**Tethered snake robot for floors and ladders**

**Who needs it and why**
- Our inspection crews work in plant rooms where the only way up is a fixed ladder behind pipes. They need a modular snake robot that crawls to the ladder and climbs it.
- We build and repair our own field equipment. Two robots a year.

**Size and mass**
- Straight, it passes a 65 mm round opening.
- It turns back on itself in a passage 300 mm wide.
- At most 3 m long, and at most 6.5 kg without its tether, so that one person can carry it.

**Work**
- The first rung is 290 mm above the floor. The others are 250 mm apart.
- It lays its own head on the first rung from the floor.
- It hangs still from two rungs for 10 minutes, with power on.
- It crawls for 30 minutes without a pause to cool.
- Nothing on its outside may catch on a rung or tread edge as it slides or rolls.

**Surroundings**
- Dry indoor floors, 5 to 35 °C. No washing down.

**What it connects to**
- Our field supply: 24 V, limited to 10 A, with its own fuse and stop button.
- Our tether cable: 6 mm round, two 1.5 mm² power cores and one twisted pair for RS-485.
- The operator's computer stays at the far end of the tether and works out all movements.

**Service**
- A technician exchanges one failed drive within an hour, with hand tools.

**Cost**
- Aim: EUR 20,000 a robot for bought parts and outside work, including any tooling.

# The design

## What the ladder asks of a joint

Each module should weigh about 0.15 kg. A free end of n modules held level loads its last joint with its weight times half its length.

| Case | Working | Torque |
|---|---|---|
| Seven modules level | 1.05 kg × 9.81 × 0.245 m | 2.5 N m |
| Eight modules level | 1.2 kg × 9.81 × 0.28 m | 3.3 N m |
| Neck reared to the first rung, its centre of mass 200 mm out | 1.2 kg × 9.81 × 0.2 m | 2.4 N m |
| Loop of 89 mm radius over a rung, about half the robot on it | 28 N / 2 × 0.089 m | 1.25 N m |
| Crawling | estimate, to be tested | 0.4 N m RMS on average, 0.66 at the worst joint |

The first rung sets the peak torque; crawling and hanging set the heat.

## Layout: one axis at a time

| Choice | Taken | Alternative | Why it loses |
|---|---|---|---|
| Joints | Pitch and yaw in turn, 70 mm apart | 18 crossings of two axes, 140 mm apart | Same number of drives, but each crossing needs special gearing, made for two robots a year |
| Number | 36 | 42, the next multiple of six | 41 × 70 + 145 = 3,015 mm: over the length limit |
| Drive | Bought servo, 3.3 N m at stall | One of half the torque | Holds five modules level, 350 mm: little left to lean over a rung 290 mm up |
| Skin | Hard shells with combs | Elastic sleeve | At a right angle its outside must grow by 28 × π/2 = 44 mm and its inside fold by as much; folds catch on rungs |

Each joint turns 90° either way. Two right angles in one plane lie 140 mm apart, so a fold at rest is 140 + 2 × 29 = 198 mm wide. As the fold moves along the body it passes through 45, 90 and 45°, and widens to 2 × 140 × sin 45° + 2 × 29 = 256 mm.

## Thirty-six equal drives

Every joint uses the Dynamixel XH430-V350-R: 24 V, 353.5:1, absolute encoder, RS-485, 31 rpm unloaded. One bought type puts motor, reducer, bearings and electronics in one case, which serves the cost aim and leaves one spare to stock.

It gives 3.3 N m at stall, and I rate it at 0.66 N m for steady work. Crawling just fits at 5.4 kg. The reared neck uses 2.4 of 3.3 N m for seconds. The control must therefore give any free end a floor or rung within eight modules, and within seven if it lies level.

A bending moment square to the axis leaves as a couple over horn and idler, 38 mm apart: 3.3 N m / 0.038 m = 87 N on each.

## How 70 mm and 56 mm come about

Along the body, a ball nose of 29 mm radius swings inside the next module's yoke. Then come 0.75 mm of air, the yoke's 2.5 mm web, the saddle's 2 mm web, 0.5 mm of air, and 35.25 mm of servo up to its axis. The sum is 70 mm.

Across the body, from the centre: 19 mm to the horn's face, 0.1 mm of play, a 2.5 mm yoke leg, 3.8 mm for wires and a 2.6 mm cheek. The sum is 28 mm, so the body is 56 mm across.

## Yoke and saddle

The horn drives only one yoke leg. Its torque twists the 24 mm strip where it turns into the web: 3,300 / (24 × 2.5² / 3) = 66 MPa in shear. Aluminium 5052-H32 yields at 193 MPa in tension, about 111 in shear. A 2 mm yoke would see 103 MPa, too close.

The saddle grips the servo with eight M2.5 screws. Four M2 screws and two dowels join it to the yoke, so the axes keep their right angle when a joint is rebuilt.

## A skin that closes at every angle

At 90° the module ahead lies across the next one's flank, which must stay outside a 28.6 mm radius. That alone would leave an open step for a tread edge. Six 2 mm teeth therefore reach forward to 18.2 mm from the axis, and swing into 3 mm slots with 0.5 mm on each side. Their tips slope at 30°, so that an edge rides over them.

A rung can press on a cheek's tip, 19 mm ahead of its feet: 28 N × 19 / (28 × 2.6² / 6) = 17 MPa. Printed ABS bears about 35 MPa along its layers. The 1.8 mm wall used elsewhere would reach 35 MPa, so the cheek is 2.6 mm thick.

## Making two a year

| Piece | Material | Process | What it asks of the shape |
|---|---|---|---|
| Back and neck shells | ABS | Filament printing | Split at mid-plane, which lies on the bed |
| Comb shell | ABS | Filament printing, holes drilled | Flat inner face; beads run along the teeth |
| Head and tail caps | ABS | Filament printing | Dome up; flat end down |
| Yoke, saddle | Aluminium 5052-H32 | Laser and bend, drilled in a jig | Constant sheet, two bends, holes after bending |
| Tail, terminator and tap boards | FR4 | Etched and soldered | Flat outlines |

Moulds for the shells would be spread over two robots a year, so I print. ABS softens only near 100 °C, so it stays firm beside a servo that may reach 65 °C.

## Power that a servo's plug can't carry

All 36 servos at stall would draw 36 × 0.7 = 25 A. The controller shares out 9 A through their current limits, and the supply stops at 10 A.

A servo plug carries 3 A a contact, so a daisy chain of 24 V through all the servos fails. A separate power lead runs from the tail with two 5.5 A pins to a pole. Six tap boards each feed three servos ahead and three behind through 2.5 A fuses: 3 × 0.7 = 2.1 A each way. Between groups the jumpers carry only the bus pair, and a head board ends it with 120 ohms.

The power lead crosses joints 4 to 36 over the horn, and the servos' jumpers cross every joint over the idler. Both pass through the axis and are tied to the yoke, so bending hardly changes their length.

## Assembly and exchange

1. Set each servo's address and limits, and plug in its jumpers.
2. Build the head: neck shells, terminator board, cap.
3. For each module, fit saddle and yoke to the servo, and in every sixth one a tap board with its power lead. Slide the yoke's slots over the horn and idler ahead, and screw both legs.
4. Lay and tie the leads. Close the back shells, then slide in the combs.
5. Fit the last yoke with the tail board. Thread the tether through the tail cap, solder it to the board, plug in the leads, and slide the cap on.

To change a servo, straighten the body, then open its own module, the next one and the combs of the one after.

## Check against the brief

- **65 mm opening:** met, 56 mm with the body straight.
- **300 mm passage:** met, 256 mm at the widest moment of the turn.
- **3 m:** met, 2,595 mm over the strain relief.
- **6.5 kg:** likely, but not shown yet. The design mass is 36 × 0.15 = 5.4 kg; with every screw and wire it may reach 5.9 kg, and the torques of a free end then rise by about a tenth. To be added up piece by piece, then weighed.
- **Head onto the first rung:** to be tested. As the head stops, one neck joint may come near stall at 5.4 kg, and pass it at 5.9 kg. The stop must be slowed and its torque worked out again before release.
- **250 mm rungs:** not shown. The model's movements end at the first rung; the climb and its torques must be worked out, then tested.
- **Hanging for 10 minutes:** to be tested. 1.25 N m is above the steady rating; I expect about 65 °C, with cut-out at 80 °C.
- **Crawling for 30 minutes:** to be tested; the worst joint has no margin. At 5.9 kg it needs 0.66 × 5.9 / 5.4 = 0.72 N m, above its rating, so the gait must shift work to joints nearer the average, perhaps at a slower crawl.
- **Nothing catches:** not met. At a bend a cheek's tip and the end of the module ahead stand out over each other, at a right angle by 28 − √(28² − 14²) = 3.8 mm, and a tread edge can catch them. Both must slope down into the gap between them, but the shell is only 2.6 mm thick at the tip and 1.8 mm over the wires at the end. Still to be worked out are a lower way for the wires across the joint, shells that stay strong enough under such slopes, and edges that also meet level when the body is straight; then rungs and treads must prove them. The model doesn't have these slopes. The tether connector's clamps stand 9 mm proud of its sleeves and can catch too; they need tapered covers.
- **Dry indoor use:** met without seals. Grit can enter the slots and the tail's vents. Work at 35 °C, where the servos have less margin, is to be tested.
- **24 V, 10 A:** met for current as long as the controller keeps to 9 A. The tether loses about 0.2 V a metre at that current; what this leaves the servos must be worked out for its length.
- **Tether:** met, with a bushing for 6 mm cable and an RS-485 bus.
- **Exchange within an hour:** to be tested.
- **EUR 20,000:** not costed. One servo type, printed shells and bent sheet serve it, but quotes for all parts must settle it before release.

One weak spot I can't leave to the robot alone: there are no brakes, so it goes slack and falls from a ladder if power fails or the stop button is pressed, onto anyone below. Its instructions therefore have the crew fence off the floor around the ladder's foot and keep everyone out while the robot is on it. That protects people; the robot can still fall. This stays open: I have to ask the buyer whether the crews can keep such a fence, or need a catch that holds without power, and have no answer yet.

Other weak spots are open too. At 5.9 kg the whole robot's weight on one cheek tip would use all of a back shell's strength, 35 MPa. The tail cap's cheeks are loaded across their layers, where 17 MPa meets about 18; the whole weight would break them. Both pieces need a stronger plastic or feet nearer the tip, reckoned with its strength when warm. The wires' flex life is untested; a wired joint must be cycled before release.

design.py (build123d, millimetres) builds the pieces and their assembly, and ends with product, the parts list, where each made piece names the folder of its shop programs. Its other words: bodies: what moves as one, the first standing still; joins: how the copies of a body hold; joints: a tree, each at 0 in the pose drawn; cables: drawn only; order: each copy with the way it comes from, and how far; show: about six seconds of the product at work; yearly: how many are made in a year; spec: the ratings, loads, sizes and flows of such a product; drives: what moves each axis; balances: it walks, flies, swims or balances. Part 1 of 2:

FILE: design.py
"""Ladder-climbing snake robot: 36 bus servos, pitch and yaw in turn, in a smooth comb shell.

Link frame: x runs toward the tail. The link hangs on joint A (the origin, axis z, horn at +z) by its yoke
and carries the servo of joint B (x = PITCH, axis y, horn at +y). Link 0 is the head, link 36 the tail.
"""
import functools
import math

from build123d import *


# Body
JOINTS = 36
PITCH = 70
BODY_R = 28
TRAVEL = 90  # each way from straight
WALL = 1.8
RUN = 0.6  # gap between the shells of two links
FIT = 0.3  # room round what a shell covers
SEAM = 0.2  # between the shells of one link
NOSE_R = 29
NOSE_BLEND_R = 16
CHEEK_R = 14
CHEEK_ROOT = 21  # half width where it meets the teeth; this leaves a blunt edge
CHEEK_Z = 23.6  # underside of the cheek; the wires cross the axis below it
CHEEK_WALL = 2.6  # from the tip to the end of the feet, where a rung bends it
CHEEK_RAMP_X = 4
CHEEK_RELIEF = 10  # degrees; the underside rises toward the tip, so that a cheek which a rung bends stays off the wires
HEAD_L = 78  # tip to the first axis

# Combs: the teeth of one link swing into the slots of the link ahead
TEETH = 6
TOOTH = 2  # and the ribs between the slots
SLOT = 3
TOOTH_TIP_X = 18.2
TOOTH_TIP_R, TOOTH_RAMP = 24.2, 30  # the tips slope down to the ball nose, so that a tread's edge rides over them
COMB_LEAD_IN, TOOTH_TAPER_L, RIB_BEVEL_H = 0.4, 3, 0.7  # off each side of a tooth's tip and of a rib's crest
COMB_PITCH = TOOTH + SLOT
TONGUE = 17.2  # half width of the slotted nose
FORK = TONGUE + (SLOT - TOOTH) / 2  # half width of the room for it
SWEEP_R = BODY_R + RUN
INNER_R = BODY_R - WALL

# Bus servo, X430 case, about its output axis
SERVO_L, SERVO_W, SERVO_D = 46.5, 28.5, 34
VOLTS, SERVO_AMPS, STALL_NM = 24, 0.7, 3.3  # at stall
RATED_NM, SERVO_RPM = 0.66, 31  # a fifth of stall for steady work; unloaded
SERVO_NEAR = 11.25
SERVO_CORNER_R = 2.5
SERVO_SEAMS = (-10, 9)  # rear cover, middle case, gear case
CORNER_HOLES_X, CORNER_HOLE_Y, CORNER_HOLE_DEPTH = (-32, 8), 11, 5  # 22 x 40, M2.5
SIDE_HOLES_X, SIDE_HOLE_Z, SIDE_HOLE_DEPTH = (-28, -4), 6, 4  # 12 x 24, M2.5
HORN_D, HORN_FACE, HORN_T = 20.5, 19, 3.8
HORN_PCD, HORN_HOLES, HORN_THREAD_L = 16, 8, 2  # M2
HORN_MARK_D = 1
HORN_BOSS_D, HORN_BOSS_H = 8, 2
HORN_GAP, HORN_CHAMFER = 0.2, 0.4
SHAFT_D, SHAFT_END = 8, 10
BEARING_D, BEARING_BORE, BEARING_W, BEARING_RING = 12, 8, 2.5, 0.95  # MR128
IDLER_BORE, IDLER_CAP_D, IDLER_CAP_T, IDLER_SEAT = 6.4, 9.6, 1, 12
PLUG_L, PLUG_W, PLUG_H, PLUG_KEY = 12, 3.8, 6.5, (6, 0.8)  # JST EH, four pins at 2.5
PLUG_X, PLUG_Y, PLUG_SUNK = -20, 4.5, 2  # two sockets; the plugs lie wholly below the rear face
PLUG_FACE = SERVO_D / 2 - PLUG_SUNK
HORN_BACK = HORN_FACE - HORN_T

# Yoke and saddle, both bent from sheet
STRIP = 24
YOKE_T, YOKE_BEND_R = 2.5, 3
SADDLE_T, SADDLE_BEND_R = 2, 2
SLIP = 0.1  # play at each leg, which the screws take up
YOKE_IN, SADDLE_IN = HORN_FACE + SLIP, SERVO_W / 2 + SLIP
TIP_ROOM = 0.5  # between the saddle's web and the servo
WEB_X = PITCH + SERVO_NEAR - SERVO_L - TIP_ROOM - SADDLE_T  # where the two webs meet
YOKE_TOP = YOKE_IN + YOKE_T
HEAD_SUNK = 0.4  # the countersunk heads lie below the yoke's faces, clear of the wires
YOKE_SLOT = HORN_BOSS_D + 2 * FIT
YOKE_LEAD_IN = 1
HORN_SCREW_ANGLES = (-90, -45, 0, 45, 90)
IDLER_SCREW_ANGLES = (-90, 0, 90)
WEB_SCREW_Y, WEB_SCREW_Z = 8, 10.5  # close to the saddle's bends
DOWEL_D, DOWEL_L, DOWEL_CHAMFER, DOWEL_Z = 2, 4, 0.2, 8
DOWEL_SEAT, DOWEL_HOLE, DOWEL_MOUTH = 1.98, 2.1, 2.7  # pressed into the saddle; the yoke slips onto them
POST_Y = 9  # the two holes for the tail's standoffs, in every yoke
SADDLE_SCREWS_X = [PITCH + x for x in SIDE_HOLES_X]
SADDLE_END_X = SADDLE_SCREWS_X[1] + 4
SADDLE_WINDOW_D = 14
SADDLE_TOP = SADDLE_IN + SADDLE_T
SADDLE_CORNER_R = 3

# Fasteners, ISO metric; those near ABS have a nylon patch, as thread lock cracks it
M2, M2_PITCH, M2_CLEAR, M2_SINK_D = 2, 0.4, 2.2, 4.5
YOKE_SINK_D = M2_SINK_D + 2 * HEAD_SUNK
M25, M25_PITCH, M25_CLOSE, M25_CLEAR, M25_PRINT_CLEAR = 2.5, 0.45, 2.6, 2.7, 2.9
CAP_HEAD_D, CAP_HEAD_H, CAP_BORE_D = 4.5, 2.5, 5.2
BUTTON_HEAD_D, BUTTON_HEAD_H = 4.7, 1.4
INSERT_D, INSERT_L, INSERT_HOLE_L = 3.5, 4, 5.5
HORN_SCREW_L, WEB_SCREW_L, SADDLE_SCREW_L, SHELL_SCREW_L, END_SCREW_L, STANDOFF_SCREW_L = 4, 4, 5, 8, 6, 12

# Inside the shells
FLANK_Y = SERVO_D / 2 + 2  # inner face of the comb shell, on the lugs
LUG_X0, LUG_X1, LUG_Z, LUG_LEAD_IN = 34.5, 44, 7.5, 0.8
SHELL_SCREW_X, SHELL_SCREW_SEAT = PITCH + CORNER_HOLES_X[0], 21.5
HOLLOW_X = 25  # the cheek's channel opens to the full bore
GUIDE_Z, GUIDE_X, GUIDE_R = 7.3, 34.3, 3.5  # cable guide between the two screw pads
NOSE_SCREW_X, NOSE_SCREW_Y, NOSE_SCREW_SEAT, BOSS_D = PITCH + 20.5, 8, 4.5, 8.4
FOOT_X, FOOT_Y = (5, 13), 7.5  # each cheek rests on the yoke with two feet, and spares the wires
TAIL_FOOT_X = (FOOT_X[0], WEB_X - YOKE_T - YOKE_BEND_R)  # in the tail they are rails, and carry the whole cap
HEAD_PAD_X = 24

# Boards
BOARD_T = 1.6
HEAD_BOARD_X, HEAD_BOARD_L, HEAD_BOARD_W, HEAD_BOARD_CORNER_R, HEAD_BOARD_SCREW_Z = 10, 34, 26, 3, 13
HEAD_BOARD_PLUG = (0, -8)
SPACER_D, SPACER_L, STANDOFF_AF, STANDOFF_L = 5, 4, 5, 25
TAIL_BOARD_R, TAIL_BOARD_W, TAIL_BOARD_FLAT = 21.2, 37, 16.5  # the power lead passes the flat
TAIL_BOARD_X = WEB_X + SPACER_L
TAIL_POWER_SOCKET, TAIL_BUS_SOCKET = -10.5, 12  # along the tail board's x
TETHER_PAD, POWER_HOLE = (-1.6, 2.4), 1.9  # wire holes in the tail board
BUS_SOCKET_WALL, BUS_SOCKET_FLOOR, BUS_SOCKET_H = 0.5, 1.6, 6  # JST B4B-EH-A
POWER_SOCKET_L, POWER_SOCKET_W, POWER_SOCKET_H = 7.6, 12, 2  # Molex Pico-Lock, four pins at 2
POWER_PLUG_L, POWER_PLUG_W, POWER_PLUG_H, POWER_PLUG_OUT = 7, 10, 1.7, 1.5

# Tap board, on the servo's horn face under the comb shell; its bar lies ahead of the lugs
TAP_T, TAP_CORNER_R = 0.8, 0.5
TAP_STEPS = ((29, 34.2, 24), (34.2, 47, 14.4), (47, 51.5, 8.4))  # bar, body and tongue: from, to, width
TAP_SOCKET_X, TAP_TIE_X = 41.6, 49.5
TAP_WIRES_X, TAP_BRANCH_Z = 32.1, 9  # the middle of each lead's four holes
PAD_X, PAD_L, PAD_T = 41.5, 12, 1  # adhesive, square
TAP_Y = SERVO_D / 2 + PAD_T

# Tail and tether
TAIL_WALL, TAIL_DOME_X = 2.4, 40.5
TAIL_SEAM_X, TAIL_SEAM_W, TAIL_SEAM_DEPTH = 42, 1, 0.5
TAIL_VENTS = ((35, 42, 9, 4.5), (36, 24, 4.5, 4), (27, 42, 12, 1.5))  # a pair and a slit on each diagonal: x, degrees from the cheek, length, width
TAIL_END_X = TAIL_BOARD_X + BOARD_T + STANDOFF_L + TAIL_WALL
TETHER_D = 6
BUSH_HOLE, BUSH_FLATS, BUSH_IN, BUSH_BARB = 11.1, 10, 9, 0.5  # double-D hole of a bushing for 6 mm cord
BUSH_HEAD_D, BUSH_HEAD_FLATS, BUSH_HEAD_T = 14.1, 12.4, 2
CONNECTOR_L, CONNECTOR_D, CONNECTOR_CLAMP_D, CONNECTOR_CLAMP_L, CONNECTOR_RING_L = 85, 24, 29, 9, 16
CONNECTOR_RIBS, CONNECTOR_RIB_W = (14, 21, 28), 3  # from the middle
CONNECTOR_SCREW_Y, CONNECTOR_SCREW_D, CONNECTOR_SCREW_SEAT = 9, 5, 8
SLEEVE_L, SLEEVE_D = 36, 11

# Wiring
BUS_D, TRUNK_D = 1.1, 1.4  # one core of a jumper (0.25 mm2) and of the power lead (0.5 mm2); each has four
SUPPLY_AMPS, BRANCH_FUSE_AMPS = 10, 2.5
TIE_W, TIE_T, TIE_HEAD, TIE_HEAD_H = 2, 0.8, 3.2, 2.4
TIE_X, TIE_Y, TIE_HOLE = 20, 4.6, 2.6  # each leg of a yoke has two holes for its tie
GROUP = 6  # servos on one tap board
TAP_LINKS = range(GROUP // 2, JOINTS, GROUP)
WIRE_Z = YOKE_TOP + 0.8  # the leads lie on the yoke's legs
# Points on each lead's way, in the link frame
TRUNK_WAY = [(27.5, 2.5, 22.8), (31.9, 9.3, 22), (32.3, 16.2, 17.7), (32.3, 21.1, 10.5), (36.2, 23.2, 4.1), (43, 23, 0.7)]
TAP_TRUNK_WAY = [(28.2, 2.8, 22.7), (32.3, 9, 21.5), (32.7, 16.5, 17.2), (32.3, 20.8, 12.2), (32.2, 23.5, 3.4)]
JUMPER_WAY = [(27.5, -2.6, -22.7), (31.6, -9.1, -21.7), (32.1, -15.9, -17.8), (32.2, -21.1, -10.8), (36.5, -23.8, -5.5), (45.1, -22.8, -3.6)]
TAP_AHEAD_WAY = [(29.6, 2.5, -24.1), (33.2, 8.9, -22.4), (33.2, 12.4, -18.7), (32.2, 14.7, -10.6)]
TAP_BEHIND_WAY = [(32.5, 14.6, 10.6), (36, 11.5, 20.4), (37.1, 3, 22.5), (34, -10.7, 20.5), (32.2, -16.9, 16.7), (32.2, -21.4, 10.9), (35.6, -24.1, 4.1), (44.3, -23.6, -2.6)]
HEAD_BUS_WAY = [(27.9, -6.7, -4.1), (29, 3.1, -17.3), (25.1, 16, -6.7), (26.1, 9.1, 11.9), (26, -8.2, 12.5), (29.1, -19.7, 5.2), (36.1, -24.4, -0.4), (45.5, -23, -3.8)]
TAIL_TRUNK_WAY = [(33, 0, WIRE_Z)]
TAIL_BUS_WAY = [(45.5, 0, -WIRE_Z), (51.2, 0, -17.2)]
TETHER_LOOP = [(85, -4, -8), (95, -15, -34), (89, -34, -70)]

BASE, BASE_AT, BASE_HEADING = 25, (29, -399, NOSE_R), -63
POSE = (-7, 29, -13, -8, -19, -3, 12, 40, 33, -46, 28, -61, 41, 24, 27, 51, -58, -49,
        -25, -65, 11, 29, 3, 42, 28, -78, 5, -77, 7, 51, -18, 36, -61, -47, 26, -11)
CONNECTOR_AT, CONNECTOR_HEADING = (490, -1210), -30

# Gait: four steps lay the head down, eight are one cycle of crawling, and six rear the head and lower it onto the first rung.
# In the crawl the humps run one link a step, head and tail stay on the floor, and the body is bowed so that it can't roll over.
GAIT_STEP = 0.39  # seconds
GAIT = (
    (5, 39, -46, 16, -52, -30, 45, 25, 38, -12, 17, -42, 29, -9, 43, 17, -31, -15, -13, -36, 27, -5, 13, 11, 28, -45, 16, -53, 9, 33, -27, 39, -27, -15, 12, -14),
    (10, 23, -60, 33, -64, -13, 42, 0, 44, 21, -16, -13, 9, -41, 72, -17, -11, 19, -18, -15, 9, -22, 4, 0, 26, -28, 13, -36, 10, 13, -22, 39, -32, 18, 13, -21),
    (11, 13, -46, 41, -53, 4, 9, -14, 37, 24, 4, 20, -24, -27, 39, -48, 10, 13, -11, 19, 2, -3, 27, 0, 45, -19, -6, -38, -13, -21, -6, 20, -13, 40, -5, -11),
    (15, 13, -13, 35, -35, 22, -20, -14, 27, 2, 0, 36, -50, 2, 17, -52, 14, -8, 7, 25, 10, 15, 21, 8, 41, -15, -6, -30, -15, -32, -4, -4, -7, 39, -12, 1),
    (10, -1, 20, 21, -9, 34, -45, -10, 10, -30, 33, 20, -18, 31, 8, -38, 21, -38, 32, 8, 18, 17, 14, 9, 37, 0, -7, 1, -20, -31, -7, -31, 4, 28, -6, 9),
    (-3, -14, 21, -1, 7, 28, -48, 0, -1, -49, 43, -14, -7, 29, 1, -5, -12, -47, 21, -25, 29, 24, 29, 24, 42, 0, -9, 22, -26, 2, -13, -40, 3, -2, 4, 16),
    (-20, -10, 8, -28, 31, 2, -23, 9, -25, -41, 27, -46, 12, 25, 8, 28, -18, -21, 24, -38, 36, 2, 23, 14, 37, -2, -8, 33, -29, 35, -14, -34, 1, -33, 7, 2),
    (-18, 6, -23, -29, 39, -30, 10, 16, -34, -8, -4, -49, 26, -8, 21, 25, -47, -3, -8, -55, 42, -15, 33, 17, 41, -18, -5, 7, -30, 48, -27, -3, -4, -29, 14, -17),
    (-12, 9, -37, -15, 27, -37, 43, 8, -4, 25, -19, -27, 15, -30, 51, 17, -14, 30, -12, -31, 22, -32, 27, 2, 40, -21, -3, -13, -20, 40, -30, 30, -11, -9, 17, -24),
    (0, 16, -37, -1, -6, -30, 30, -2, 17, 37, -26, 6, -12, -33, 52, -16, -3, 40, -11, 2, 20, -21, 31, 0, 42, -22, -2, -26, -14, 14, -26, 35, -23, 22, 10, -20),
    (13, 18, -34, 28, -34, -3, 1, -9, 25, 33, -25, 38, -45, -19, 36, -37, 17, 25, 7, 28, 14, -1, 27, 0, 43, -18, -3, -36, -11, -19, -10, 22, -16, 40, -3, -8),
    (15, 13, -13, 35, -35, 22, -20, -14, 27, 2, 0, 36, -50, 2, 17, -52, 14, -8, 7, 25, 10, 15, 21, 8, 41, -15, -6, -30, -15, -32, -4, -4, -7, 39, -12, 1),
    (20, 13, -15, 47, -40, 11, -18, -18, 25, 10, 0, 40, -43, 0, 20, -46, 11, -1, 5, 30, 11, 19, 26, 10, 44, -16, -9, -32, -19, -31, -3, -1, -5, 40, -13, -2),
    (31, 15, -20, 55, -55, -14, 5, -20, 31, 30, -11, 34, -40, -22, 26, -39, 7, 25, -2, 29, 11, -1, 32, 0, 47, -17, -8, -34, -17, -18, -6, 21, -7, 40, -2, -10),
    (40, 26, -28, 45, -51, -43, 31, -9, 23, 36, -22, 0, -19, -42, 45, -16, -7, 43, -12, -5, 7, -27, 5, 0, 29, -25, 12, -30, 10, 15, -16, 39, -25, 23, 16, -20),
    (44, 38, -42, 33, -28, -54, 47, 12, 3, 20, -14, -33, 9, -32, 42, 14, -24, 17, -13, -38, 8, -30, -7, 2, 21, -32, 15, -30, 11, 39, -20, 36, -19, -10, 15, -18),
    (19, 51, -41, 14, -11, -36, 36, 30, 9, -13, 4, -57, 31, -9, 35, 31, -44, -17, -11, -67, 22, 1, 1, 30, 27, -52, 13, -46, 4, 48, -27, 22, -28, -31, 13, -14),
    POSE,
)

FAR = 120  # past the end of any piece
LOW = (Align.CENTER, Align.CENTER, Align.MIN)
HIGH = (Align.CENTER, Align.CENTER, Align.MAX)
JOINT_B = Pos(PITCH, 0, 0) * Rot(-90, 0, 0)
TAILWARD = Rot(0, 90, 0)  # turns z onto x
SIDES = (Rot(0, 0, 0), Rot(180, 0, 0))


def block(x, y, z, mode=Mode.ADD):
    """A box between the given (from, to) on each axis."""
    with Locations((x[0], y[0], z[0])):
        Box(x[1] - x[0], y[1] - y[0], z[1] - z[0], align=Align.MIN, mode=mode)


def about(half):
    return -half, half


ALL = about(FAR)


def barrel(radius, start, end, ball_r=0):
    """A round body along x from start to end. With ball_r, a ball about end closes it, blended in if it is the larger."""
    with BuildPart() as body:
        with BuildSketch(Plane.XZ) as half:
            with BuildLine():
                if ball_r:
                    toward = math.copysign(1, end - start)
                    shoulder, tip = (end + toward * math.sqrt(ball_r**2 - radius**2), -radius), (end + toward * ball_r, 0)
                    Polyline(tip, (start, 0), (start, -radius), shoulder)
                    RadiusArc(shoulder, tip, -toward * ball_r)
                else:
                    Polyline((start, 0), (start, -radius), (end, -radius), (end, 0), close=True)
            make_face()
            if ball_r > radius:
                fillet(half.vertices().sort_by_distance(shoulder)[0], NOSE_BLEND_R)
        revolve(axis=Axis.X)
    return body.part


@functools.cache
def fork_room():
    """All that the link ahead sweeps at joint A. It leaves the cheeks, the teeth and the socket."""
    with BuildPart() as ramps:
        with BuildSketch(Plane.XZ):
            ramp_l = (SWEEP_R - TOOTH_TIP_R) / math.tan(math.radians(TOOTH_RAMP))
            Polygon((TOOTH_TIP_X, TOOTH_TIP_R), (TOOTH_TIP_X + ramp_l, SWEEP_R), (TOOTH_TIP_X, SWEEP_R), align=None)
        revolve(axis=Axis.X)
        block(ALL, ALL, about((TEETH * COMB_PITCH - TOOTH) / 2), Mode.INTERSECT)
    with BuildPart() as room:
        with BuildSketch(Plane.XZ):
            Circle(SWEEP_R)
            flank = [(0, TOOTH / 2 - COMB_LEAD_IN), (TOOTH_TIP_X, TOOTH / 2 - COMB_LEAD_IN), (TOOTH_TIP_X + TOOTH_TAPER_L, TOOTH / 2), (FAR, TOOTH / 2)]
            with GridLocations(0, COMB_PITCH, 1, TEETH):
                Polygon(*[(x, -z) for x, z in flank], *flank[::-1], align=None, mode=Mode.SUBTRACT)
        extrude(amount=2 * BODY_R, both=True)
        Sphere(NOSE_R + RUN, rotation=(0, 0, 180))
        block(ALL, ALL, about(FORK), Mode.INTERSECT)
        with BuildSketch(Plane.XZ):
            Polygon((-FAR, -CHEEK_Z), (CHEEK_RAMP_X, -CHEEK_Z), (TOOTH_TIP_X, -FORK), (TOOTH_TIP_X, FORK), (CHEEK_RAMP_X, CHEEK_Z), (-FAR, CHEEK_Z), align=None)
        extrude(amount=2 * BODY_R, both=True)
        with BuildSketch():
            Polygon((-FAR, -BODY_R), (TOOTH_TIP_X, -BODY_R), (TOOTH_TIP_X, -CHEEK_ROOT), (CHEEK_RAMP_X, -CHEEK_R), (0, -CHEEK_R),
                    (0, CHEEK_R), (CHEEK_RAMP_X, CHEEK_R), (TOOTH_TIP_X, CHEEK_ROOT), (TOOTH_TIP_X, BODY_R), (-FAR, BODY_R), align=None)
            Circle(CHEEK_R, mode=Mode.SUBTRACT)
        extrude(amount=2 * BODY_R, both=True)
        add(ramps.part)
    return room.part


def slot_side(middle, side):
    """One side of a slot, seen along the link: the rib's flank with a bevel at each crest."""
    y = middle + side * SLOT / 2
    crest = math.sqrt(BODY_R**2 - (y + side * COMB_LEAD_IN) ** 2)
    bevel = [(y, crest - RIB_BEVEL_H), (y + 2 * side * COMB_LEAD_IN, crest + RIB_BEVEL_H)]
    return [(y, -side * z) for y, z in bevel[::-1]] + [(y, side * z) for y, z in bevel]


@functools.cache
def nose_room():
    """All that the link behind sweeps at joint B. It leaves the ball nose and the ribs between the slots."""
    with BuildPart() as room:
        with BuildSketch(Plane.YZ):
            for slot in range(TEETH):
                middle = (slot - (TEETH - 1) / 2) * COMB_PITCH
                Polygon(*slot_side(middle, 1), *slot_side(middle, -1), align=None)
        extrude(amount=PITCH)
        with Locations((PITCH, 0, 0)):
            Cylinder(SWEEP_R, FAR, mode=Mode.INTERSECT)
            Sphere(NOSE_R, rotation=(90, 0, 0), mode=Mode.SUBTRACT)
        with BuildSketch():
            with Locations((PITCH, 0)):
                Circle(SWEEP_R)
            with Locations((PITCH - CHEEK_R - RUN, 0)):
                Rectangle(FAR, FAR, align=(Align.MIN, Align.CENTER))
            Rectangle(4 * FAR, 2 * TONGUE, mode=Mode.SUBTRACT)
        extrude(amount=2 * BODY_R, both=True)
    return room.part


@functools.cache
def link_skin():
    """The outside of one link as one solid; its four shells are cut from it."""
    with BuildPart() as skin:
        add(barrel(BODY_R, -BODY_R, PITCH, NOSE_R))
        add(fork_room(), mode=Mode.SUBTRACT)
        add(nose_room(), mode=Mode.SUBTRACT)
    return skin.part


@functools.cache
def cheek_room():
    """The channel under each cheek, for the yoke's leg and the wires."""
    with BuildPart() as room:
        with BuildSketch():
            SlotCenterPoint((HOLLOW_X / 2, 0), (0, 0), STRIP + 2 * FIT)
        extrude(amount=BODY_R, both=True)
        with BuildSketch(Plane.XZ):
            Polygon((-BODY_R, 0), (-BODY_R, CHEEK_WALL - BODY_R), (FOOT_X[1], CHEEK_WALL - BODY_R), (FOOT_X[1] + CHEEK_WALL - WALL, -INNER_R),
                    (PITCH, -INNER_R), (PITCH, 0), align=None)
        revolve(axis=Axis.X, mode=Mode.INTERSECT)
    return room.part


@functools.cache
def cheek_relief():
    """The wedge that comes off the underside of each cheek's tip."""
    rise = (BODY_R - CHEEK_RAMP_X) * math.tan(math.radians(CHEEK_RELIEF))
    with BuildPart() as relief:
        with BuildSketch(Plane.XZ):
            Polygon((-BODY_R, CHEEK_Z), (-CHEEK_RAMP_X, CHEEK_Z), (-BODY_R, CHEEK_Z + rise), align=None)
        extrude(amount=BODY_R, both=True)
        mirror(about=Plane.XY)
    return relief.part


@functools.cache
def guide_room(start):
    """The cable guide in the flanks: across the link ahead of the screw pads, then between them to joint B."""
    with BuildPart() as room:
        with BuildSketch(Plane.XZ) as way:
            with Locations((start, 0)):
                Rectangle(FAR, FAR, align=(Align.MAX, Align.CENTER))
                Rectangle(FAR, 2 * GUIDE_Z, align=(Align.MIN, Align.CENTER))
            fillet([v for v in way.vertices() if abs(v.X - start) < 0.01 and abs(v.Y) < BODY_R], GUIDE_R)
        extrude(amount=BODY_R, both=True)
        block(ALL, about(FLANK_Y), ALL)
        add(barrel(INNER_R, HOLLOW_X - BODY_R / 4, PITCH), mode=Mode.INTERSECT)
    return room.part


def shell_screw_places():
    """Seats of the four screws that go through flank and lug into the servo's corner holes, by side."""
    return [[side * Pos(SHELL_SCREW_X, SHELL_SCREW_SEAT, z) * Rot(-90, 0, 0) for z in about(CORNER_HOLE_Y)] for side in SIDES]


def shell_screw_holes(diameter=M25_PRINT_CLEAR):
    with Locations(*sum(shell_screw_places(), [])):
        Cylinder(CAP_BORE_D / 2, BODY_R, align=LOW, mode=Mode.SUBTRACT)
        Cylinder(diameter / 2, SHELL_SCREW_SEAT - SERVO_D / 2, align=HIGH, mode=Mode.SUBTRACT)


def cheek_feet(along, gap=0):
    """Two feet over the edges of a yoke's leg, with the wires between them."""
    with BuildPart() as feet:
        block(along, about(STRIP / 2 + FIT), (YOKE_TOP + gap, FAR))
        block(ALL, about(FOOT_Y), ALL, Mode.SUBTRACT)
        add(barrel(INNER_R, 0, PITCH), mode=Mode.INTERSECT)
    return feet.part


@functools.cache
def make_back_shell():
    """Cheek, back, slotted comb and half of the ball nose. Two make a link, turned half round."""
    with BuildPart() as waist_room:
        add(barrel(INNER_R, HOLLOW_X, PITCH))
        with Locations((PITCH, 0, 0)):
            Cylinder(SWEEP_R + WALL, FAR, mode=Mode.SUBTRACT)
        with Locations(*SIDES):
            block((LUG_X0, FAR), (SERVO_D / 2, FAR), ALL, Mode.SUBTRACT)
    with BuildPart() as ball_room:
        with Locations((PITCH, 0, 0)):
            Sphere(NOSE_R - WALL, rotation=(90, 90, 0))
        add(barrel(INNER_R, 0, FAR), mode=Mode.INTERSECT)
        block(ALL, about(TONGUE - WALL), ALL, Mode.INTERSECT)
        with BuildSketch():
            with Locations(*[(NOSE_SCREW_X + BOSS_D, y) for y in about(NOSE_SCREW_Y)]):
                SlotCenterToCenter(2 * BOSS_D, BOSS_D)
        extrude(amount=BODY_R, both=True, mode=Mode.SUBTRACT)
    servo_room = SERVO_W / 2 + FIT
    with BuildPart() as shell:
        add(link_skin())
        block(ALL, ALL, (0, FAR), Mode.INTERSECT)
        block((-FAR, LUG_X0), ALL, about(FORK), Mode.SUBTRACT)
        with Locations(*SIDES):
            block(ALL, (FLANK_Y, FAR), about(FORK), Mode.SUBTRACT)  # seat of the comb shell
        block((0, LUG_X1), about(SERVO_D / 2), about(servo_room), Mode.SUBTRACT)
        block((0, LUG_X1), ALL, about(LUG_Z), Mode.SUBTRACT)
        block((LUG_X1, PITCH + SERVO_NEAR + FIT), ALL, about(servo_room), Mode.SUBTRACT)
        chamfer(shell.edges().filter_by(Axis.X).filter_by(lambda e: abs(e.center().Z - LUG_Z) + abs(abs(e.center().Y) - SERVO_D / 2) < 0.01), LUG_LEAD_IN)
        block((LUG_X0, SADDLE_END_X + FIT), about(STRIP / 2 + FIT), about(SADDLE_TOP + FIT), Mode.SUBTRACT)
        block((LUG_X0, SADDLE_SCREWS_X[0] + CAP_BORE_D / 2), about(STRIP / 2 + FIT), about(SADDLE_TOP + BUTTON_HEAD_H + FIT), Mode.SUBTRACT)
        add(cheek_room(), mode=Mode.SUBTRACT)
        add(cheek_feet(FOOT_X))
        add(cheek_relief(), mode=Mode.SUBTRACT)
        add(waist_room.part, mode=Mode.SUBTRACT)
        add(ball_room.part, mode=Mode.SUBTRACT)
        shell_screw_holes()
        with Locations((NOSE_SCREW_X, NOSE_SCREW_Y, NOSE_SCREW_SEAT)):
            Cylinder(CAP_BORE_D / 2, BODY_R, align=LOW, mode=Mode.SUBTRACT)
            Cylinder(M25_PRINT_CLEAR / 2, NOSE_SCREW_SEAT, align=HIGH, mode=Mode.SUBTRACT)
        with Locations((NOSE_SCREW_X, -NOSE_SCREW_Y, 0)):
            Cylinder(INSERT_D / 2, INSERT_HOLE_L, align=LOW, mode=Mode.SUBTRACT)
    return shell.part


def make_comb_shell():
    """The flank with its six teeth and the cable guide. Two make a link. Its two screws are a close fit, and set the teeth to the servo."""
    with BuildPart() as guide:
        add(guide_room(GUIDE_X))
        Cylinder(SWEEP_R + WALL, FAR, rotation=(90, 0, 0), mode=Mode.SUBTRACT)  # the root of the teeth stays
    with BuildPart() as shell:
        add(link_skin())
        block(ALL, (FLANK_Y, FAR), about(FORK - SEAM), Mode.INTERSECT)
        add(guide.part, mode=Mode.SUBTRACT)
        shell_screw_holes(M25_CLOSE)
    return shell.part


def make_neck_shell():
    """The head's back shell: no cheek, as no link lies ahead."""
    with BuildPart() as shell:
        add(make_back_shell())
        block((-FAR, LUG_X0), ALL, ALL, Mode.SUBTRACT)
    return shell.part


def make_head_cap():
    """Blunt dome whose two flanks reach back over the neck shells' lugs."""
    dome_x = PITCH - HEAD_L + BODY_R
    with BuildPart() as cap:
        add(barrel(BODY_R, PITCH, dome_x, BODY_R))
        add(nose_room(), mode=Mode.SUBTRACT)
        block((LUG_X0 - SEAM, FAR), about(FLANK_Y), ALL, Mode.SUBTRACT)
        with Locations(*SIDES):
            block((LUG_X0 - SEAM, FAR), ALL, (FORK - SEAM, FAR), Mode.SUBTRACT)
        add(barrel(INNER_R, HEAD_PAD_X, dome_x, INNER_R), mode=Mode.SUBTRACT)
        add(guide_room(HEAD_PAD_X), mode=Mode.SUBTRACT)
        shell_screw_holes()
        with BuildSketch(Plane.YZ.offset(HEAD_BOARD_X)):  # bosses for the terminator board
            with GridLocations(0, 2 * HEAD_BOARD_SCREW_Z, 1, 2):
                Circle(BOSS_D / 2)
        extrude(until=Until.NEXT, dir=(-1, 0, 0))
        with Locations(*[Pos(HEAD_BOARD_X, 0, z) * TAILWARD for z in about(HEAD_BOARD_SCREW_Z)]):
            Cylinder(INSERT_D / 2, INSERT_HOLE_L, align=HIGH, mode=Mode.SUBTRACT)
    return cap.part


def make_tail_cap():
    """Cheeks, both combs and a dome with a flat end for the tether, in one piece. It slides onto the yoke; the screws only keep it there."""
    bore = barrel(INNER_R, -BODY_R, TAIL_DOME_X, INNER_R)
    with BuildPart() as rails:
        add(cheek_feet(TAIL_FOOT_X, SLIP))
        chamfer(rails.edges().filter_by(Axis.Y).group_by(Axis.X)[0], LUG_LEAD_IN)
        mirror(about=Plane.XY)
    with BuildPart() as room:
        add(bore)
        block((HOLLOW_X, TAIL_END_X - TAIL_WALL), ALL, ALL, Mode.INTERSECT)
        with BuildSketch(Plane.XZ):
            Circle(SWEEP_R + WALL)  # the root of the teeth stays
        extrude(amount=BODY_R, both=True, mode=Mode.SUBTRACT)
        block((-FAR, SWEEP_R + WALL), about(FLANK_Y), about(FORK))
    with BuildPart() as cap:
        add(barrel(BODY_R, -BODY_R, TAIL_DOME_X, BODY_R))
        block((TAIL_END_X, FAR), ALL, ALL, Mode.SUBTRACT)
        add(fork_room(), mode=Mode.SUBTRACT)
        add(room.part, mode=Mode.SUBTRACT)
        add(cheek_room() & bore, mode=Mode.SUBTRACT)
        add(rails.part)
        add(cheek_relief(), mode=Mode.SUBTRACT)  # it also lets the cap slide on over wires and ties
        with BuildSketch(Plane.YZ.offset(TAIL_END_X)):
            Circle(BUSH_HOLE / 2)
            Rectangle(BUSH_FLATS, FAR, mode=Mode.INTERSECT)
            with GridLocations(2 * POST_Y, 0, 2, 1):
                Circle(M25_PRINT_CLEAR / 2)
        extrude(amount=-TAIL_WALL, mode=Mode.SUBTRACT)
        for x, angle, length, width in TAIL_VENTS:
            for turn in about(angle):
                with BuildSketch(Plane(Pos(x, 0, 0) * Rot(turn, 0, 0))):
                    SlotOverall(length, width)
                extrude(amount=2 * BODY_R, both=True, mode=Mode.SUBTRACT)
        with BuildSketch(Plane.XZ):
            with Locations((TAIL_SEAM_X, -BODY_R)):
                Polygon((0, TAIL_SEAM_DEPTH), (-TAIL_SEAM_W, -TAIL_SEAM_DEPTH), (TAIL_SEAM_W, -TAIL_SEAM_DEPTH), align=None)
        revolve(axis=Axis.X, mode=Mode.SUBTRACT)
    return cap.part


def bent_u(web_x, toward, inside, sheet, radius):
    """Section of a U of sheet: the web's outer face at web_x, the legs 2 * FAR long toward +x or -x."""
    with BuildSketch(Plane.XZ) as section:
        with Locations((web_x + toward * FAR, 0)):
            RectangleRounded(2 * FAR, inside + 2 * sheet, radius + sheet)
            RectangleRounded(2 * (FAR - sheet), inside, radius, mode=Mode.SUBTRACT)
    return section.sketch


def on_circle(diameter, angle):
    return diameter / 2 * math.cos(math.radians(angle)), diameter / 2 * math.sin(math.radians(angle))


WEB_HOLES = [(y, z) for y in about(WEB_SCREW_Y) for z in about(WEB_SCREW_Z)]
DOWEL_HOLES = [(0, z) for z in about(DOWEL_Z)]
SADDLE_HOLES = [(x, y) for x in SADDLE_SCREWS_X for y in about(SIDE_HOLE_Z)]
SADDLE_WINDOW_X = sum(SADDLE_SCREWS_X) / 2


def web_screw_places(sunk=0):
    """The countersunk screws through the yoke's web into the saddle."""
    return [Pos(WEB_X - YOKE_T + sunk, y, z) * Rot(0, -90, 0) for y, z in WEB_HOLES]


def yoke_screw_places(sunk=0):
    """The countersunk screws in the horn and in the idler."""
    return [[side * Pos(*on_circle(HORN_PCD, a), YOKE_TOP - sunk) for a in angles] for side, angles in zip(SIDES, (HORN_SCREW_ANGLES, IDLER_SCREW_ANGLES))]


def yoke_leg():
    """Outline of a leg: its slot slides over the horn's boss or the idler cap's collar."""
    mouth = YOKE_SLOT / 2
    mouth_x = -math.sqrt((STRIP / 2) ** 2 - mouth**2) + YOKE_LEAD_IN
    with BuildSketch() as leg:
        SlotCenterPoint((FAR / 2, 0), (0, 0), STRIP)
        SlotCenterPoint((-STRIP / 2, 0), (0, 0), YOKE_SLOT, mode=Mode.SUBTRACT)
        Polygon((mouth_x + mouth, 0), (mouth_x - mouth, 2 * mouth), (mouth_x - mouth, -2 * mouth), align=None, mode=Mode.SUBTRACT)
        with Locations(*[(TIE_X, y) for y in about(TIE_Y)]):
            Circle(TIE_HOLE / 2, mode=Mode.SUBTRACT)
    return leg.sketch


def make_yoke():
    with BuildPart() as yoke:
        extrude(bent_u(WEB_X, -1, 2 * YOKE_IN, YOKE_T, YOKE_BEND_R), amount=STRIP, both=True)
        extrude(yoke_leg(), amount=BODY_R, both=True, mode=Mode.INTERSECT)
        with Locations(*sum(yoke_screw_places(), web_screw_places())):
            CounterSinkHole(M2_CLEAR / 2, YOKE_SINK_D / 2, 2 * YOKE_T, counter_sink_angle=90)
        with Locations(*[Pos(WEB_X, y, z) * TAILWARD for y, z in DOWEL_HOLES]):
            CounterSinkHole(DOWEL_HOLE / 2, DOWEL_MOUTH / 2, 2 * YOKE_T, counter_sink_angle=90)
        with BuildSketch(Plane.YZ.offset(WEB_X)):
            with GridLocations(2 * POST_Y, 0, 2, 1):
                Circle(M25_CLEAR / 2)
        extrude(amount=-YOKE_T, mode=Mode.SUBTRACT)
    return yoke.part


def make_saddle():
    with BuildPart() as saddle:
        extrude(bent_u(WEB_X, 1, 2 * SADDLE_IN, SADDLE_T, SADDLE_BEND_R), amount=STRIP / 2, both=True)
        with BuildSketch():
            RectangleRounded(2 * SADDLE_END_X, STRIP, SADDLE_CORNER_R)
            with Locations(*SADDLE_HOLES):
                Circle(M25_CLEAR / 2, mode=Mode.SUBTRACT)
            with Locations((SADDLE_WINDOW_X, 0)):
                Circle(SADDLE_WINDOW_D / 2, mode=Mode.SUBTRACT)
        extrude(amount=BODY_R, both=True, mode=Mode.INTERSECT)
        with BuildSketch(Plane.YZ.offset(WEB_X)):
            with Locations(*WEB_HOLES):
                Circle(M2 / 2)  # tapped
            with Locations(*DOWEL_HOLES):
                Circle(DOWEL_SEAT / 2)  # reamed
        extrude(amount=SADDLE_T, mode=Mode.SUBTRACT)
    return saddle.part


def make_tail_board():
    with BuildPart() as board:
        with BuildSketch():
            Circle(TAIL_BOARD_R)
            Rectangle(FAR, TAIL_BOARD_W, mode=Mode.INTERSECT)
            with Locations((-TAIL_BOARD_FLAT, 0)):
                Rectangle(FAR, FAR, align=(Align.MAX, Align.CENTER), mode=Mode.SUBTRACT)
            with GridLocations(0, 2 * POST_Y, 1, 2):
                Circle(M25_CLEAR / 2, mode=Mode.SUBTRACT)
            with Locations(*[(TETHER_PAD[0], y) for y in about(TETHER_PAD[1])]):
                Circle(POWER_HOLE / 2, mode=Mode.SUBTRACT)
        extrude(amount=BOARD_T)
    return board.part


def make_terminator_board():
    with BuildPart() as board:
        with BuildSketch():
            RectangleRounded(HEAD_BOARD_L, HEAD_BOARD_W, HEAD_BOARD_CORNER_R)
            with GridLocations(2 * HEAD_BOARD_SCREW_Z, 0, 2, 1):
                Circle(M25_CLEAR / 2, mode=Mode.SUBTRACT)
        extrude(amount=BOARD_T)
    return board.part


def make_tap_board():
    """Passes the power lead on, and feeds three servos ahead and three behind through a fuse each."""
    with BuildPart() as board:
        with BuildSketch() as outline:
            for start, end, width in TAP_STEPS:
                with Locations((start, 0)):
                    Rectangle(end - start, width, align=(Align.MIN, Align.CENTER))
            fillet(outline.vertices(), TAP_CORNER_R)
        extrude(amount=TAP_T)
    return board.part


# Bought parts

def servo_holes():
    """Mouth, way in and depth of each M2.5 hole in the servo's case."""
    corners = [((x, y, s * SERVO_D / 2), (0, 0, -s), CORNER_HOLE_DEPTH) for x in CORNER_HOLES_X for y in about(CORNER_HOLE_Y) for s in about(1)]
    sides = [((x, s * SERVO_W / 2, z), (0, -s, 0), SIDE_HOLE_DEPTH) for x in SIDE_HOLES_X for z in about(SIDE_HOLE_Z) for s in about(1)]
    return corners + sides


def plug_outline():
    with BuildSketch() as outline:
        Rectangle(PLUG_L, PLUG_W)
        with Locations((0, PLUG_W / 2)):
            Rectangle(*PLUG_KEY, align=(Align.CENTER, Align.MIN))
    return outline.sketch


PLUG_PLACES = [Pos(PLUG_X, 0, -PLUG_FACE) * Rot(0, 0, turn) * Pos(0, PLUG_Y, 0) for turn in (0, 180)]  # headward, tailward; +z runs into the case


def make_servo_case():
    """Holds the coreless motor, the 353.5:1 spur train, the output bearings, the encoder and the driver board."""
    with BuildPart() as case:
        with BuildSketch():
            with Locations((SERVO_NEAR - SERVO_L / 2, 0)):
                RectangleRounded(SERVO_L, SERVO_W, SERVO_CORNER_R)
        extrude(amount=SERVO_D / 2, both=True)
        with BuildSketch(*[Plane.XY.offset(z) for z in SERVO_SEAMS]):
            with Locations((SERVO_NEAR - SERVO_L / 2, 0)):
                Rectangle(FAR, FAR)
                RectangleRounded(SERVO_L - FIT, SERVO_W - FIT, SERVO_CORNER_R, mode=Mode.SUBTRACT)
        extrude(amount=FIT, mode=Mode.SUBTRACT)
        with Locations(*[side * Pos(0, 0, HORN_BACK - HORN_GAP) for side in SIDES]):
            Cylinder(HORN_D / 2 + HORN_GAP, HORN_T, align=LOW, mode=Mode.SUBTRACT)
        with Locations((0, 0, SHAFT_END), Rot(180, 0, 0) * Pos(0, 0, IDLER_SEAT)):
            Cylinder(SHAFT_D / 2, SERVO_D, align=LOW, mode=Mode.SUBTRACT)
        for mouth, way, depth in servo_holes():
            with Locations(Plane(mouth, z_dir=way)):
                Cylinder(M25 / 2, depth, align=LOW, mode=Mode.SUBTRACT)
        for place in PLUG_PLACES:
            extrude(place * plug_outline(), amount=PLUG_H, both=True, mode=Mode.SUBTRACT)
    return case.part


def horn_disc():
    with BuildPart() as disc:
        with Locations((0, 0, HORN_BACK)):
            Cylinder(HORN_D / 2, HORN_T, align=LOW)
        chamfer(disc.edges().sort_by(Axis.Z)[-1], HORN_CHAMFER)
        with PolarLocations(HORN_PCD / 2, HORN_HOLES):
            Cylinder(M2 / 2, FAR, mode=Mode.SUBTRACT)
    return disc.part


def make_servo_horn():
    """The output shaft with its splined horn and pilot boss. At mid-travel the index mark shows in the middle of the yoke's slot."""
    with BuildPart() as horn:
        add(horn_disc())
        with Locations((0, 0, HORN_FACE)):
            Cylinder(HORN_BOSS_D / 2, HORN_BOSS_H, align=LOW)
        chamfer(horn.edges().sort_by(Axis.Z)[-1], HORN_CHAMFER)
        with Locations((0, 0, SHAFT_END + 0.05)):
            Cylinder(SHAFT_D / 2 - 0.02, HORN_BACK - SHAFT_END, align=LOW)
        with Locations((-HORN_D / 2, 0, 0)):
            Cylinder(HORN_MARK_D / 2, FAR, mode=Mode.SUBTRACT)
    return horn.part


def make_idler():
    with BuildPart() as idler:
        add(horn_disc())
        with Locations((0, 0, HORN_BACK)):
            Cylinder(BEARING_D / 2, BEARING_W, align=LOW, mode=Mode.SUBTRACT)
            Cylinder(BEARING_D / 2 - BEARING_RING / 2, HORN_T, align=LOW, mode=Mode.SUBTRACT)
    return idler.part


def make_idler_cap():
    """Axle of the idler. No lead passes through it."""
    with BuildPart() as cap:
        with Locations((0, 0, IDLER_SEAT)):
            Cylinder(BEARING_BORE / 2, YOKE_TOP - IDLER_SEAT, align=LOW)
        with Locations((0, 0, HORN_BACK + BEARING_W)):
            Cylinder(IDLER_CAP_D / 2, IDLER_CAP_T, align=LOW)
        Cylinder(IDLER_BORE / 2, FAR, mode=Mode.SUBTRACT)
        chamfer(cap.edges().group_by(Axis.Z)[-1], FIT)
    return cap.part


def ring(outside, bore, height, z=0):
    with BuildPart() as part:
        with BuildSketch(Plane.XY.offset(z)):
            Circle(outside / 2)
            Circle(bore / 2, mode=Mode.SUBTRACT)
        extrude(amount=height)
    return part.part


def make_idler_inner_ring():
    return ring(BEARING_BORE + 2 * BEARING_RING, BEARING_BORE, BEARING_W, HORN_BACK)


def make_idler_outer_ring():
    return ring(BEARING_D, BEARING_D - 2 * BEARING_RING, BEARING_W, HORN_BACK)


def make_insert():
    return ring(INSERT_D, M25, INSERT_L, -INSERT_L)


def make_spacer():
    return ring(SPACER_D, M25_CLEAR, SPACER_L)


def make_standoff():
    with BuildPart() as standoff:
        with BuildSketch():
            RegularPolygon(STANDOFF_AF / 2, 6, major_radius=False, rotation=30)
            Circle(M25 / 2, mode=Mode.SUBTRACT)
        extrude(amount=STANDOFF_L)
    return standoff.part


def make_bus_plug():
    with BuildPart() as plug:
        extrude(plug_outline(), amount=PLUG_H)
    return plug.part


def make_bus_socket():
    """Its pins are left out"""
    with BuildPart() as socket:
        Box(PLUG_L + 2 * BUS_SOCKET_WALL, PLUG_W + 2 * BUS_SOCKET_WALL, BUS_SOCKET_H, align=LOW)
        extrude(Pos(0, 0, BUS_SOCKET_FLOOR) * plug_outline(), amount=PLUG_H, mode=Mode.SUBTRACT)
    return socket.part


def make_power_plug():
    """About the middle of its socket, from whose mouth it stands out toward +x. Its two latches are left out"""
    end = POWER_SOCKET_L / 2 + POWER_PLUG_OUT
    with BuildPart() as plug:
        block((end - POWER_PLUG_L, end), about(POWER_PLUG_W / 2), (POWER_SOCKET_H - POWER_PLUG_H, POWER_SOCKET_H))
        chamfer(plug.edges().filter_by(Axis.X).group_by(Axis.Z)[-1], POWER_PLUG_H / 2)  # keys it
    return plug.part


def make_power_socket():
    plug = make_power_plug()
    with BuildPart() as socket:
        Box(POWER_SOCKET_L, POWER_SOCKET_W, POWER_SOCKET_H, align=LOW)
        add(plug, mode=Mode.SUBTRACT)
    return socket.part


def make_tap_pad():
    with BuildPart() as pad:
        Box(PAD_L, PAD_L, PAD_T, align=HIGH)
    return pad.part


def make_dowel():
    with BuildPart() as dowel:
        Cylinder(DOWEL_D / 2, DOWEL_L, align=LOW)
        chamfer(dowel.edges().filter_by(GeomType.CIRCLE), DOWEL_CHAMFER)
    return dowel.part


def tie(edge, thickness):
    """Drawn tight round a strip of this half width and thickness, whose top is z = 0, and the four cores on it."""
    cores = 2 * TRUNK_D
    with BuildPart() as strap:
        with BuildSketch(Plane.YZ):
            held = Polygon((-edge, -thickness), (edge, -thickness), (edge, 0), (cores, TRUNK_D), (-cores, TRUNK_D), (-edge, 0), align=None)
            offset(amount=TIE_T)
            add(held, mode=Mode.SUBTRACT)
        extrude(amount=TIE_W / 2, both=True)
        block(about(TIE_HEAD / 2), (edge, edge + TIE_HEAD_H), (0, TIE_HEAD_H))
    return strap.part


def make_cable_tie():
    return tie(TIE_Y - math.sqrt(TIE_HOLE**2 - TIE_W**2) / 2, YOKE_T)


def make_board_tie():
    return tie(TAP_STEPS[-1][2] / 2, TAP_T)


def make_strain_relief():
    """Snaps into the tail cap's end, where its flats keep it from turning. Its two halves pinch the tether's jacket; drawn as one ring"""
    bore, neck = TETHER_D / 2, BUSH_HOLE / 2
    with BuildPart() as bush:
        with BuildSketch(Plane.XZ):
            Polygon((bore, -BUSH_IN), (neck - BUSH_BARB, -BUSH_IN), (neck + BUSH_BARB, -TAIL_WALL), (neck, -TAIL_WALL), (neck, 0), (BUSH_HEAD_D / 2, 0),
                    (BUSH_HEAD_D / 2, BUSH_HEAD_T), (bore, BUSH_HEAD_T), align=None)
        revolve()
        with PolarLocations(0, 2):
            block(ALL, (BUSH_FLATS / 2, FAR), (-FAR, 0), Mode.SUBTRACT)
        block(ALL, about(BUSH_HEAD_FLATS / 2), ALL, Mode.INTERSECT)
    return bush.part


def make_tether_connector():
    """A mated pair with its coupling ring; each half has grip ribs, a cable clamp with two screws, and a rubber sleeve."""
    clamp_z = (CONNECTOR_L - CONNECTOR_CLAMP_L) / 2
    with BuildPart() as connector:
        Cylinder(CONNECTOR_D / 2, CONNECTOR_L)
        Cylinder(CONNECTOR_D / 2 + 1, CONNECTOR_RING_L)
        with Locations(*[side * Pos(0, 0, z) for side in SIDES for z in CONNECTOR_RIBS]):
            Cylinder(CONNECTOR_D / 2 + 1, CONNECTOR_RIB_W)
        with Locations(*[side * Pos(0, 0, CONNECTOR_L / 2) for side in SIDES]):
            Cylinder(CONNECTOR_CLAMP_D / 2, CONNECTOR_CLAMP_L, align=HIGH)
            Cone(SLEEVE_D / 2, TETHER_D / 2 + 1, SLEEVE_L, align=LOW)
        with Locations(*[Pos(-CONNECTOR_SCREW_SEAT, y, z) * Rot(0, -90, 0) for y in about(CONNECTOR_SCREW_Y) for z in about(clamp_z)]):
            Cylinder(CONNECTOR_SCREW_D / 2 + FIT, CONNECTOR_D, align=LOW, mode=Mode.SUBTRACT)
            Cylinder(CONNECTOR_SCREW_D / 2, CAP_HEAD_H, align=LOW)
    return connector.part


def screw(d, length, head, key, top, socket):
    """A screw from its head's outline (radius, z), with a hexagon socket."""
    with BuildPart() as part:
        with BuildSketch(Plane.XZ):
            Polygon((0, -length), (d / 2 - 0.25, -length), (d / 2, 0.25 - length), *head, (0, top), align=None)
        revolve()
        with BuildSketch(Plane.XY.offset(top)):
            RegularPolygon(key / 2, 6, major_radius=False)
        extrude(amount=-socket, mode=Mode.SUBTRACT)
    return part.part


def countersunk_screw(length):
    return screw(M2, length, [(M2 / 2, (M2 - M2_SINK_D) / 2), (M2_SINK_D / 2, 0)], 1.3, 0, 0.9)


def make_horn_screw():
    return countersunk_screw(HORN_SCREW_L)


def make_web_screw():
    return countersunk_screw(WEB_SCREW_L)


def make_shell_screw():
    return screw(M25, SHELL_SCREW_L, [(M25 / 2, 0), (CAP_HEAD_D / 2, 0), (CAP_HEAD_D / 2, CAP_HEAD_H)], 2, CAP_HEAD_H, 1.3)


def button_screw(length):
    return screw(M25, length, [(M25 / 2, 0), (BUTTON_HEAD_D / 2, 0), (BUTTON_HEAD_D / 2, 0.25), (1.8, 0.95), (1, BUTTON_HEAD_H)], 1.5, BUTTON_HEAD_H, 1)


def make_saddle_screw():
    return button_screw(SADDLE_SCREW_L)


def make_end_screw():
    return button_screw(END_SCREW_L)


def make_standoff_screw():
    return button_screw(STANDOFF_SCREW_L)


# The chain of links, and where each copy sits in its link

def link_frames():
    frames = {BASE: Pos(*BASE_AT) * Rot(0, 0, BASE_HEADING)}
    for k in range(BASE + 1, JOINTS + 1):
        frames[k] = frames[k - 1] * JOINT_B * Rot(0, 0, POSE[k - 1])
    for k in range(BASE - 1, -1, -1):
        frames[k] = frames[k + 1] * (JOINT_B * Rot(0, 0, POSE[k])).inverse()
    return frames

FRAME = link_frames()
PLACES = {}  # piece: the place of each copy
LINK_COPIES = {k: [] for k in range(JOINTS + 1)}
ORDER, JOINS = [], []
X, Y, Z = Vector(1, 0, 0), Vector(0, 1, 0), Vector(0, 0, 1)


def point(k, at):
    return list((FRAME[k] * Pos(*at)).position)


def way(k, along):
    return list((Rot(*FRAME[k].orientation) * Pos(*along)).position)


def fit(piece, k, *places):
    """Puts copies of a piece in link k, and gives their names."""
    names = []
    for place in places:
        PLACES.setdefault(piece, []).append(FRAME[k] * place)
        names.append(f"{piece}-{len(PLACES[piece])}")
    LINK_COPIES[k] += names
    return names


def put(copies, k, along, travel):
    return {"put": copies, "from": way(k, along), "travel": travel}


def group(name, *steps):
    return {"group": name, "steps": list(steps)}


def plugged(piece, k, socket, *places):
    """Plugs in a socket of link k, held by its lock"""
    plugs = fit(piece, k, *places)
    JOINS.extend([plug, socket[0], "press"] for plug in plugs)
    return plugs


def soldered(piece, k, board, place):
    socket = fit(piece, k, place)
    JOINS.append([socket[0], board[0], "solder"])
    return socket


def tied(piece, k, holder, *places):
    ties = fit(piece, k, *places)
    JOINS.extend([strap, holder, "tie"] for strap in ties)
    return {"put": ties, "in_place": "tied"}


def servo_steps(k):
    """Servo k + 1, with horn, idler and both jumpers' plugs. Its moving parts belong to the next link."""
    case = fit("Servo case", k, JOINT_B) + fit("Servo horn", k + 1, SIDES[0])
    idler = fit("Idler cap", k, JOINT_B * SIDES[1]) + fit("Idler", k + 1, SIDES[1])
    bearing = fit("Idler inner ring", k, JOINT_B * SIDES[1]) + fit("Idler outer ring", k + 1, SIDES[1])
    plugs = plugged("Bus plug", k, case, *[JOINT_B * place for place in PLUG_PLACES])
    return [{"put": case + idler + bearing}, put(plugs, k, -Y, 10)]


def tap_steps(k):
    """The tap board is stuck to the servo. The power lead from behind is plugged into it, and tied to its tongue."""
    place = Pos(0, TAP_Y, 0) * Rot(-90, 0, 0)
    seat = place * Pos(TAP_SOCKET_X, 0, TAP_T)
    pad, board = fit("Tap pad", k, place * Pos(PAD_X, 0, 0)), fit("Tap board", k, place)
    JOINS.extend([pad[0], other, "glue"] for other in (f"Servo case-{k + 1}", board[0]))
    socket = soldered("Power socket", k, board, seat)
    plug = plugged("Power plug", k, socket, seat)
    strap = tied("Board tie", k, board[0], place * Pos(TAP_TIE_X, 0, TAP_T))
    return [put(pad, k, Y, 10), group(f"tap {k}", {"put": board}, put(socket, k, Y, 10), put(plug, k, X, 12), strap), put([f"@tap {k}"], k, Y, 10)]


def frame_steps(k):
    """Saddle and yoke on the servo."""
    saddle, dowels = fit("Saddle", k, SIDES[0]), fit("Dowel", k, *[Pos(WEB_X + SADDLE_T - DOWEL_L, y, z) * TAILWARD for y, z in DOWEL_HOLES])
    JOINS.extend([dowel, saddle[0], "press"] for dowel in dowels)
    steps = [group(f"saddle {k}", {"put": saddle}, put(dowels, k, -X, 10)), put([f"@saddle {k}"], k, -X, 45)]
    for side, s in zip(SIDES, (1, -1)):
        steps.append(put(fit("Saddle screw, thread lock", k, *[side * Pos(x, y, SADDLE_TOP) for x, y in SADDLE_HOLES]), k, s * Z, 10))
    steps += [put(fit("Yoke", k, SIDES[0]), k, -X, 10), put(fit("Web screw, thread lock", k, *web_screw_places(HEAD_SUNK)), k, -X, 50)]
    return steps + (tap_steps(k) if k in TAP_LINKS else [])


def joint_steps(k):
    """The yoke slides over horn and idler, and is screwed to both. The leads are laid over its legs and tied down."""
    screws = [put(fit("Horn screw, thread lock", k, *places), k, s * Z, 12) for places, s in zip(yoke_screw_places(HEAD_SUNK), (1, -1))]
    return [put([f"@frame {k}"], k, X, 45), *screws, tied("Cable tie", k, f"Yoke-{k}", *[side * Pos(TIE_X, 0, YOKE_TOP) for side in SIDES])]


def back_steps(k, piece):
    """Both back shells, each with its insert, and the two screws in the nose."""
    steps = []
    for side, s, name in zip(SIDES, (1, -1), ("horn", "idler")):
        shell = fit(piece, k, side)
        insert = fit("Insert", k, side * Pos(NOSE_SCREW_X, -NOSE_SCREW_Y, 0) * Rot(180, 0, 0))
        JOINS.append([insert[0], shell[0], "press"])  # melted in with a hot tip
        steps += [group(f"{name} shell {k}", {"put": shell}, put(insert, k, -s * Z, 10)), {"put": [f"@{name} shell {k}"], "path": [way(k, 4 * X), way(k, s * 30 * Z)]}]
    return steps + [put(fit("Shell screw, nylon patch", k, side * Pos(NOSE_SCREW_X, NOSE_SCREW_Y, NOSE_SCREW_SEAT)), k, s * Z, 30) for side, s in zip(SIDES, (1, -1))]


def flank_screw_steps(k):
    return [put(fit("Shell screw, nylon patch", k, *places), k, s * Y, 16) for places, s in zip(shell_screw_places(), (1, -1))]


def head_steps():
    steps = servo_steps(0) + back_steps(0, "Neck shell")
    bosses = [Pos(HEAD_BOARD_X, 0, z) * TAILWARD for z in about(HEAD_BOARD_SCREW_Z)]
    cap, inserts = fit("Head cap", 0, SIDES[0]), fit("Insert", 0, *bosses)
    JOINS.extend([insert, cap[0], "press"] for insert in inserts)  # melted in with a hot tip
    place = Pos(HEAD_BOARD_X, 0, 0) * TAILWARD
    seat = place * Pos(*HEAD_BOARD_PLUG, BOARD_T)
    board = fit("Terminator board", 0, place)
    socket = soldered("Bus socket", 0, board, seat)
    plug = plugged("Bus plug", 0, socket, seat * Pos(0, 0, BUS_SOCKET_FLOOR))
    screws = fit("End screw, nylon patch", 0, *[boss * Pos(0, 0, BOARD_T) for boss in bosses])
    steps.append(group("head cap", {"put": cap}, put(inserts, 0, X, 50), group("terminator", {"put": board}, put(socket, 0, X, 10)),
                       put(["@terminator"], 0, X, 50), put(screws, 0, X, 50), put(plug, 0, X, 50)))
    return steps + [put(["@head cap"], 0, -X, 30)] + flank_screw_steps(0)


def link_steps(k):
    steps = [group(f"frame {k}", *servo_steps(k), *frame_steps(k)), *joint_steps(k), *back_steps(k, "Back shell")]
    # The wires are laid before the shells close. On a bent joint a shell slides in from behind; on a straight one it lifts straight off,
    # so that one servo can be changed with only its own link and the next two opened.
    for side, s in zip(SIDES, (1, -1)):
        steps.append({"put": fit("Comb shell", k, side), "path": [way(k, 5 * X + s * 2 * Y), way(k, s * 16 * Y)]})
    return steps + flank_screw_steps(k)


def tail_steps():
    k = JOINTS
    posts = [Pos(WEB_X, y, 0) * TAILWARD for y in about(POST_Y)]
    place = Pos(TAIL_BOARD_X, 0, 0) * TAILWARD
    power_seat, bus_seat = place * Pos(TAIL_POWER_SOCKET, 0, BOARD_T) * Rot(0, 0, 180), place * Pos(TAIL_BUS_SOCKET, 0, BOARD_T) * Rot(0, 0, 90)
    board = fit("Tail board", k, place)
    power, bus = soldered("Power socket", k, board, power_seat), soldered("Bus socket", k, board, bus_seat)
    frame = group(f"frame {k}", {"put": fit("Yoke", k, SIDES[0])},
                  put(fit("Standoff screw, thread lock", k, *[post * Pos(0, 0, -YOKE_T) * Rot(180, 0, 0) for post in posts]), k, -X, 55),
                  put(fit("Spacer", k, *posts), k, X, 12),
                  group("tail board", {"put": board}, put(power + bus, k, X, 10)), put(["@tail board"], k, X, 12),
                  put(fit("Standoff", k, *[post * Pos(0, 0, SPACER_L + BOARD_T) for post in posts]), k, X, 12))
    plugs = [put(plugged("Power plug", k, power, power_seat), k, Z, 12), put(plugged("Bus plug", k, bus, bus_seat * Pos(0, 0, BUS_SOCKET_FLOOR)), k, X, 25)]
    cap, bush = fit("Tail cap", k, SIDES[0]), fit("Strain relief", k, Pos(TAIL_END_X, 0, 0) * TAILWARD)
    JOINS.append([bush[0], cap[0], "snap"])
    screws = fit("End screw, nylon patch", k, *[post * Pos(0, 0, TAIL_END_X - WEB_X) for post in posts])
    return [frame, *joint_steps(k), *plugs, put(cap, k, X, 70), put(screws, k, X, 10), put(bush, k, X, 12)]


ORDER += head_steps()
for link in range(1, JOINTS):
    ORDER += link_steps(link)
ORDER += tail_steps()
CONNECTOR_PLACE = Pos(*CONNECTOR_AT, CONNECTOR_CLAMP_D / 2) * Rot(0, 0, CONNECTOR_HEADING) * TAILWARD
ORDER.append({"put": ["Tether connector-1"], "from": [0, 0, 1], "travel": 40})
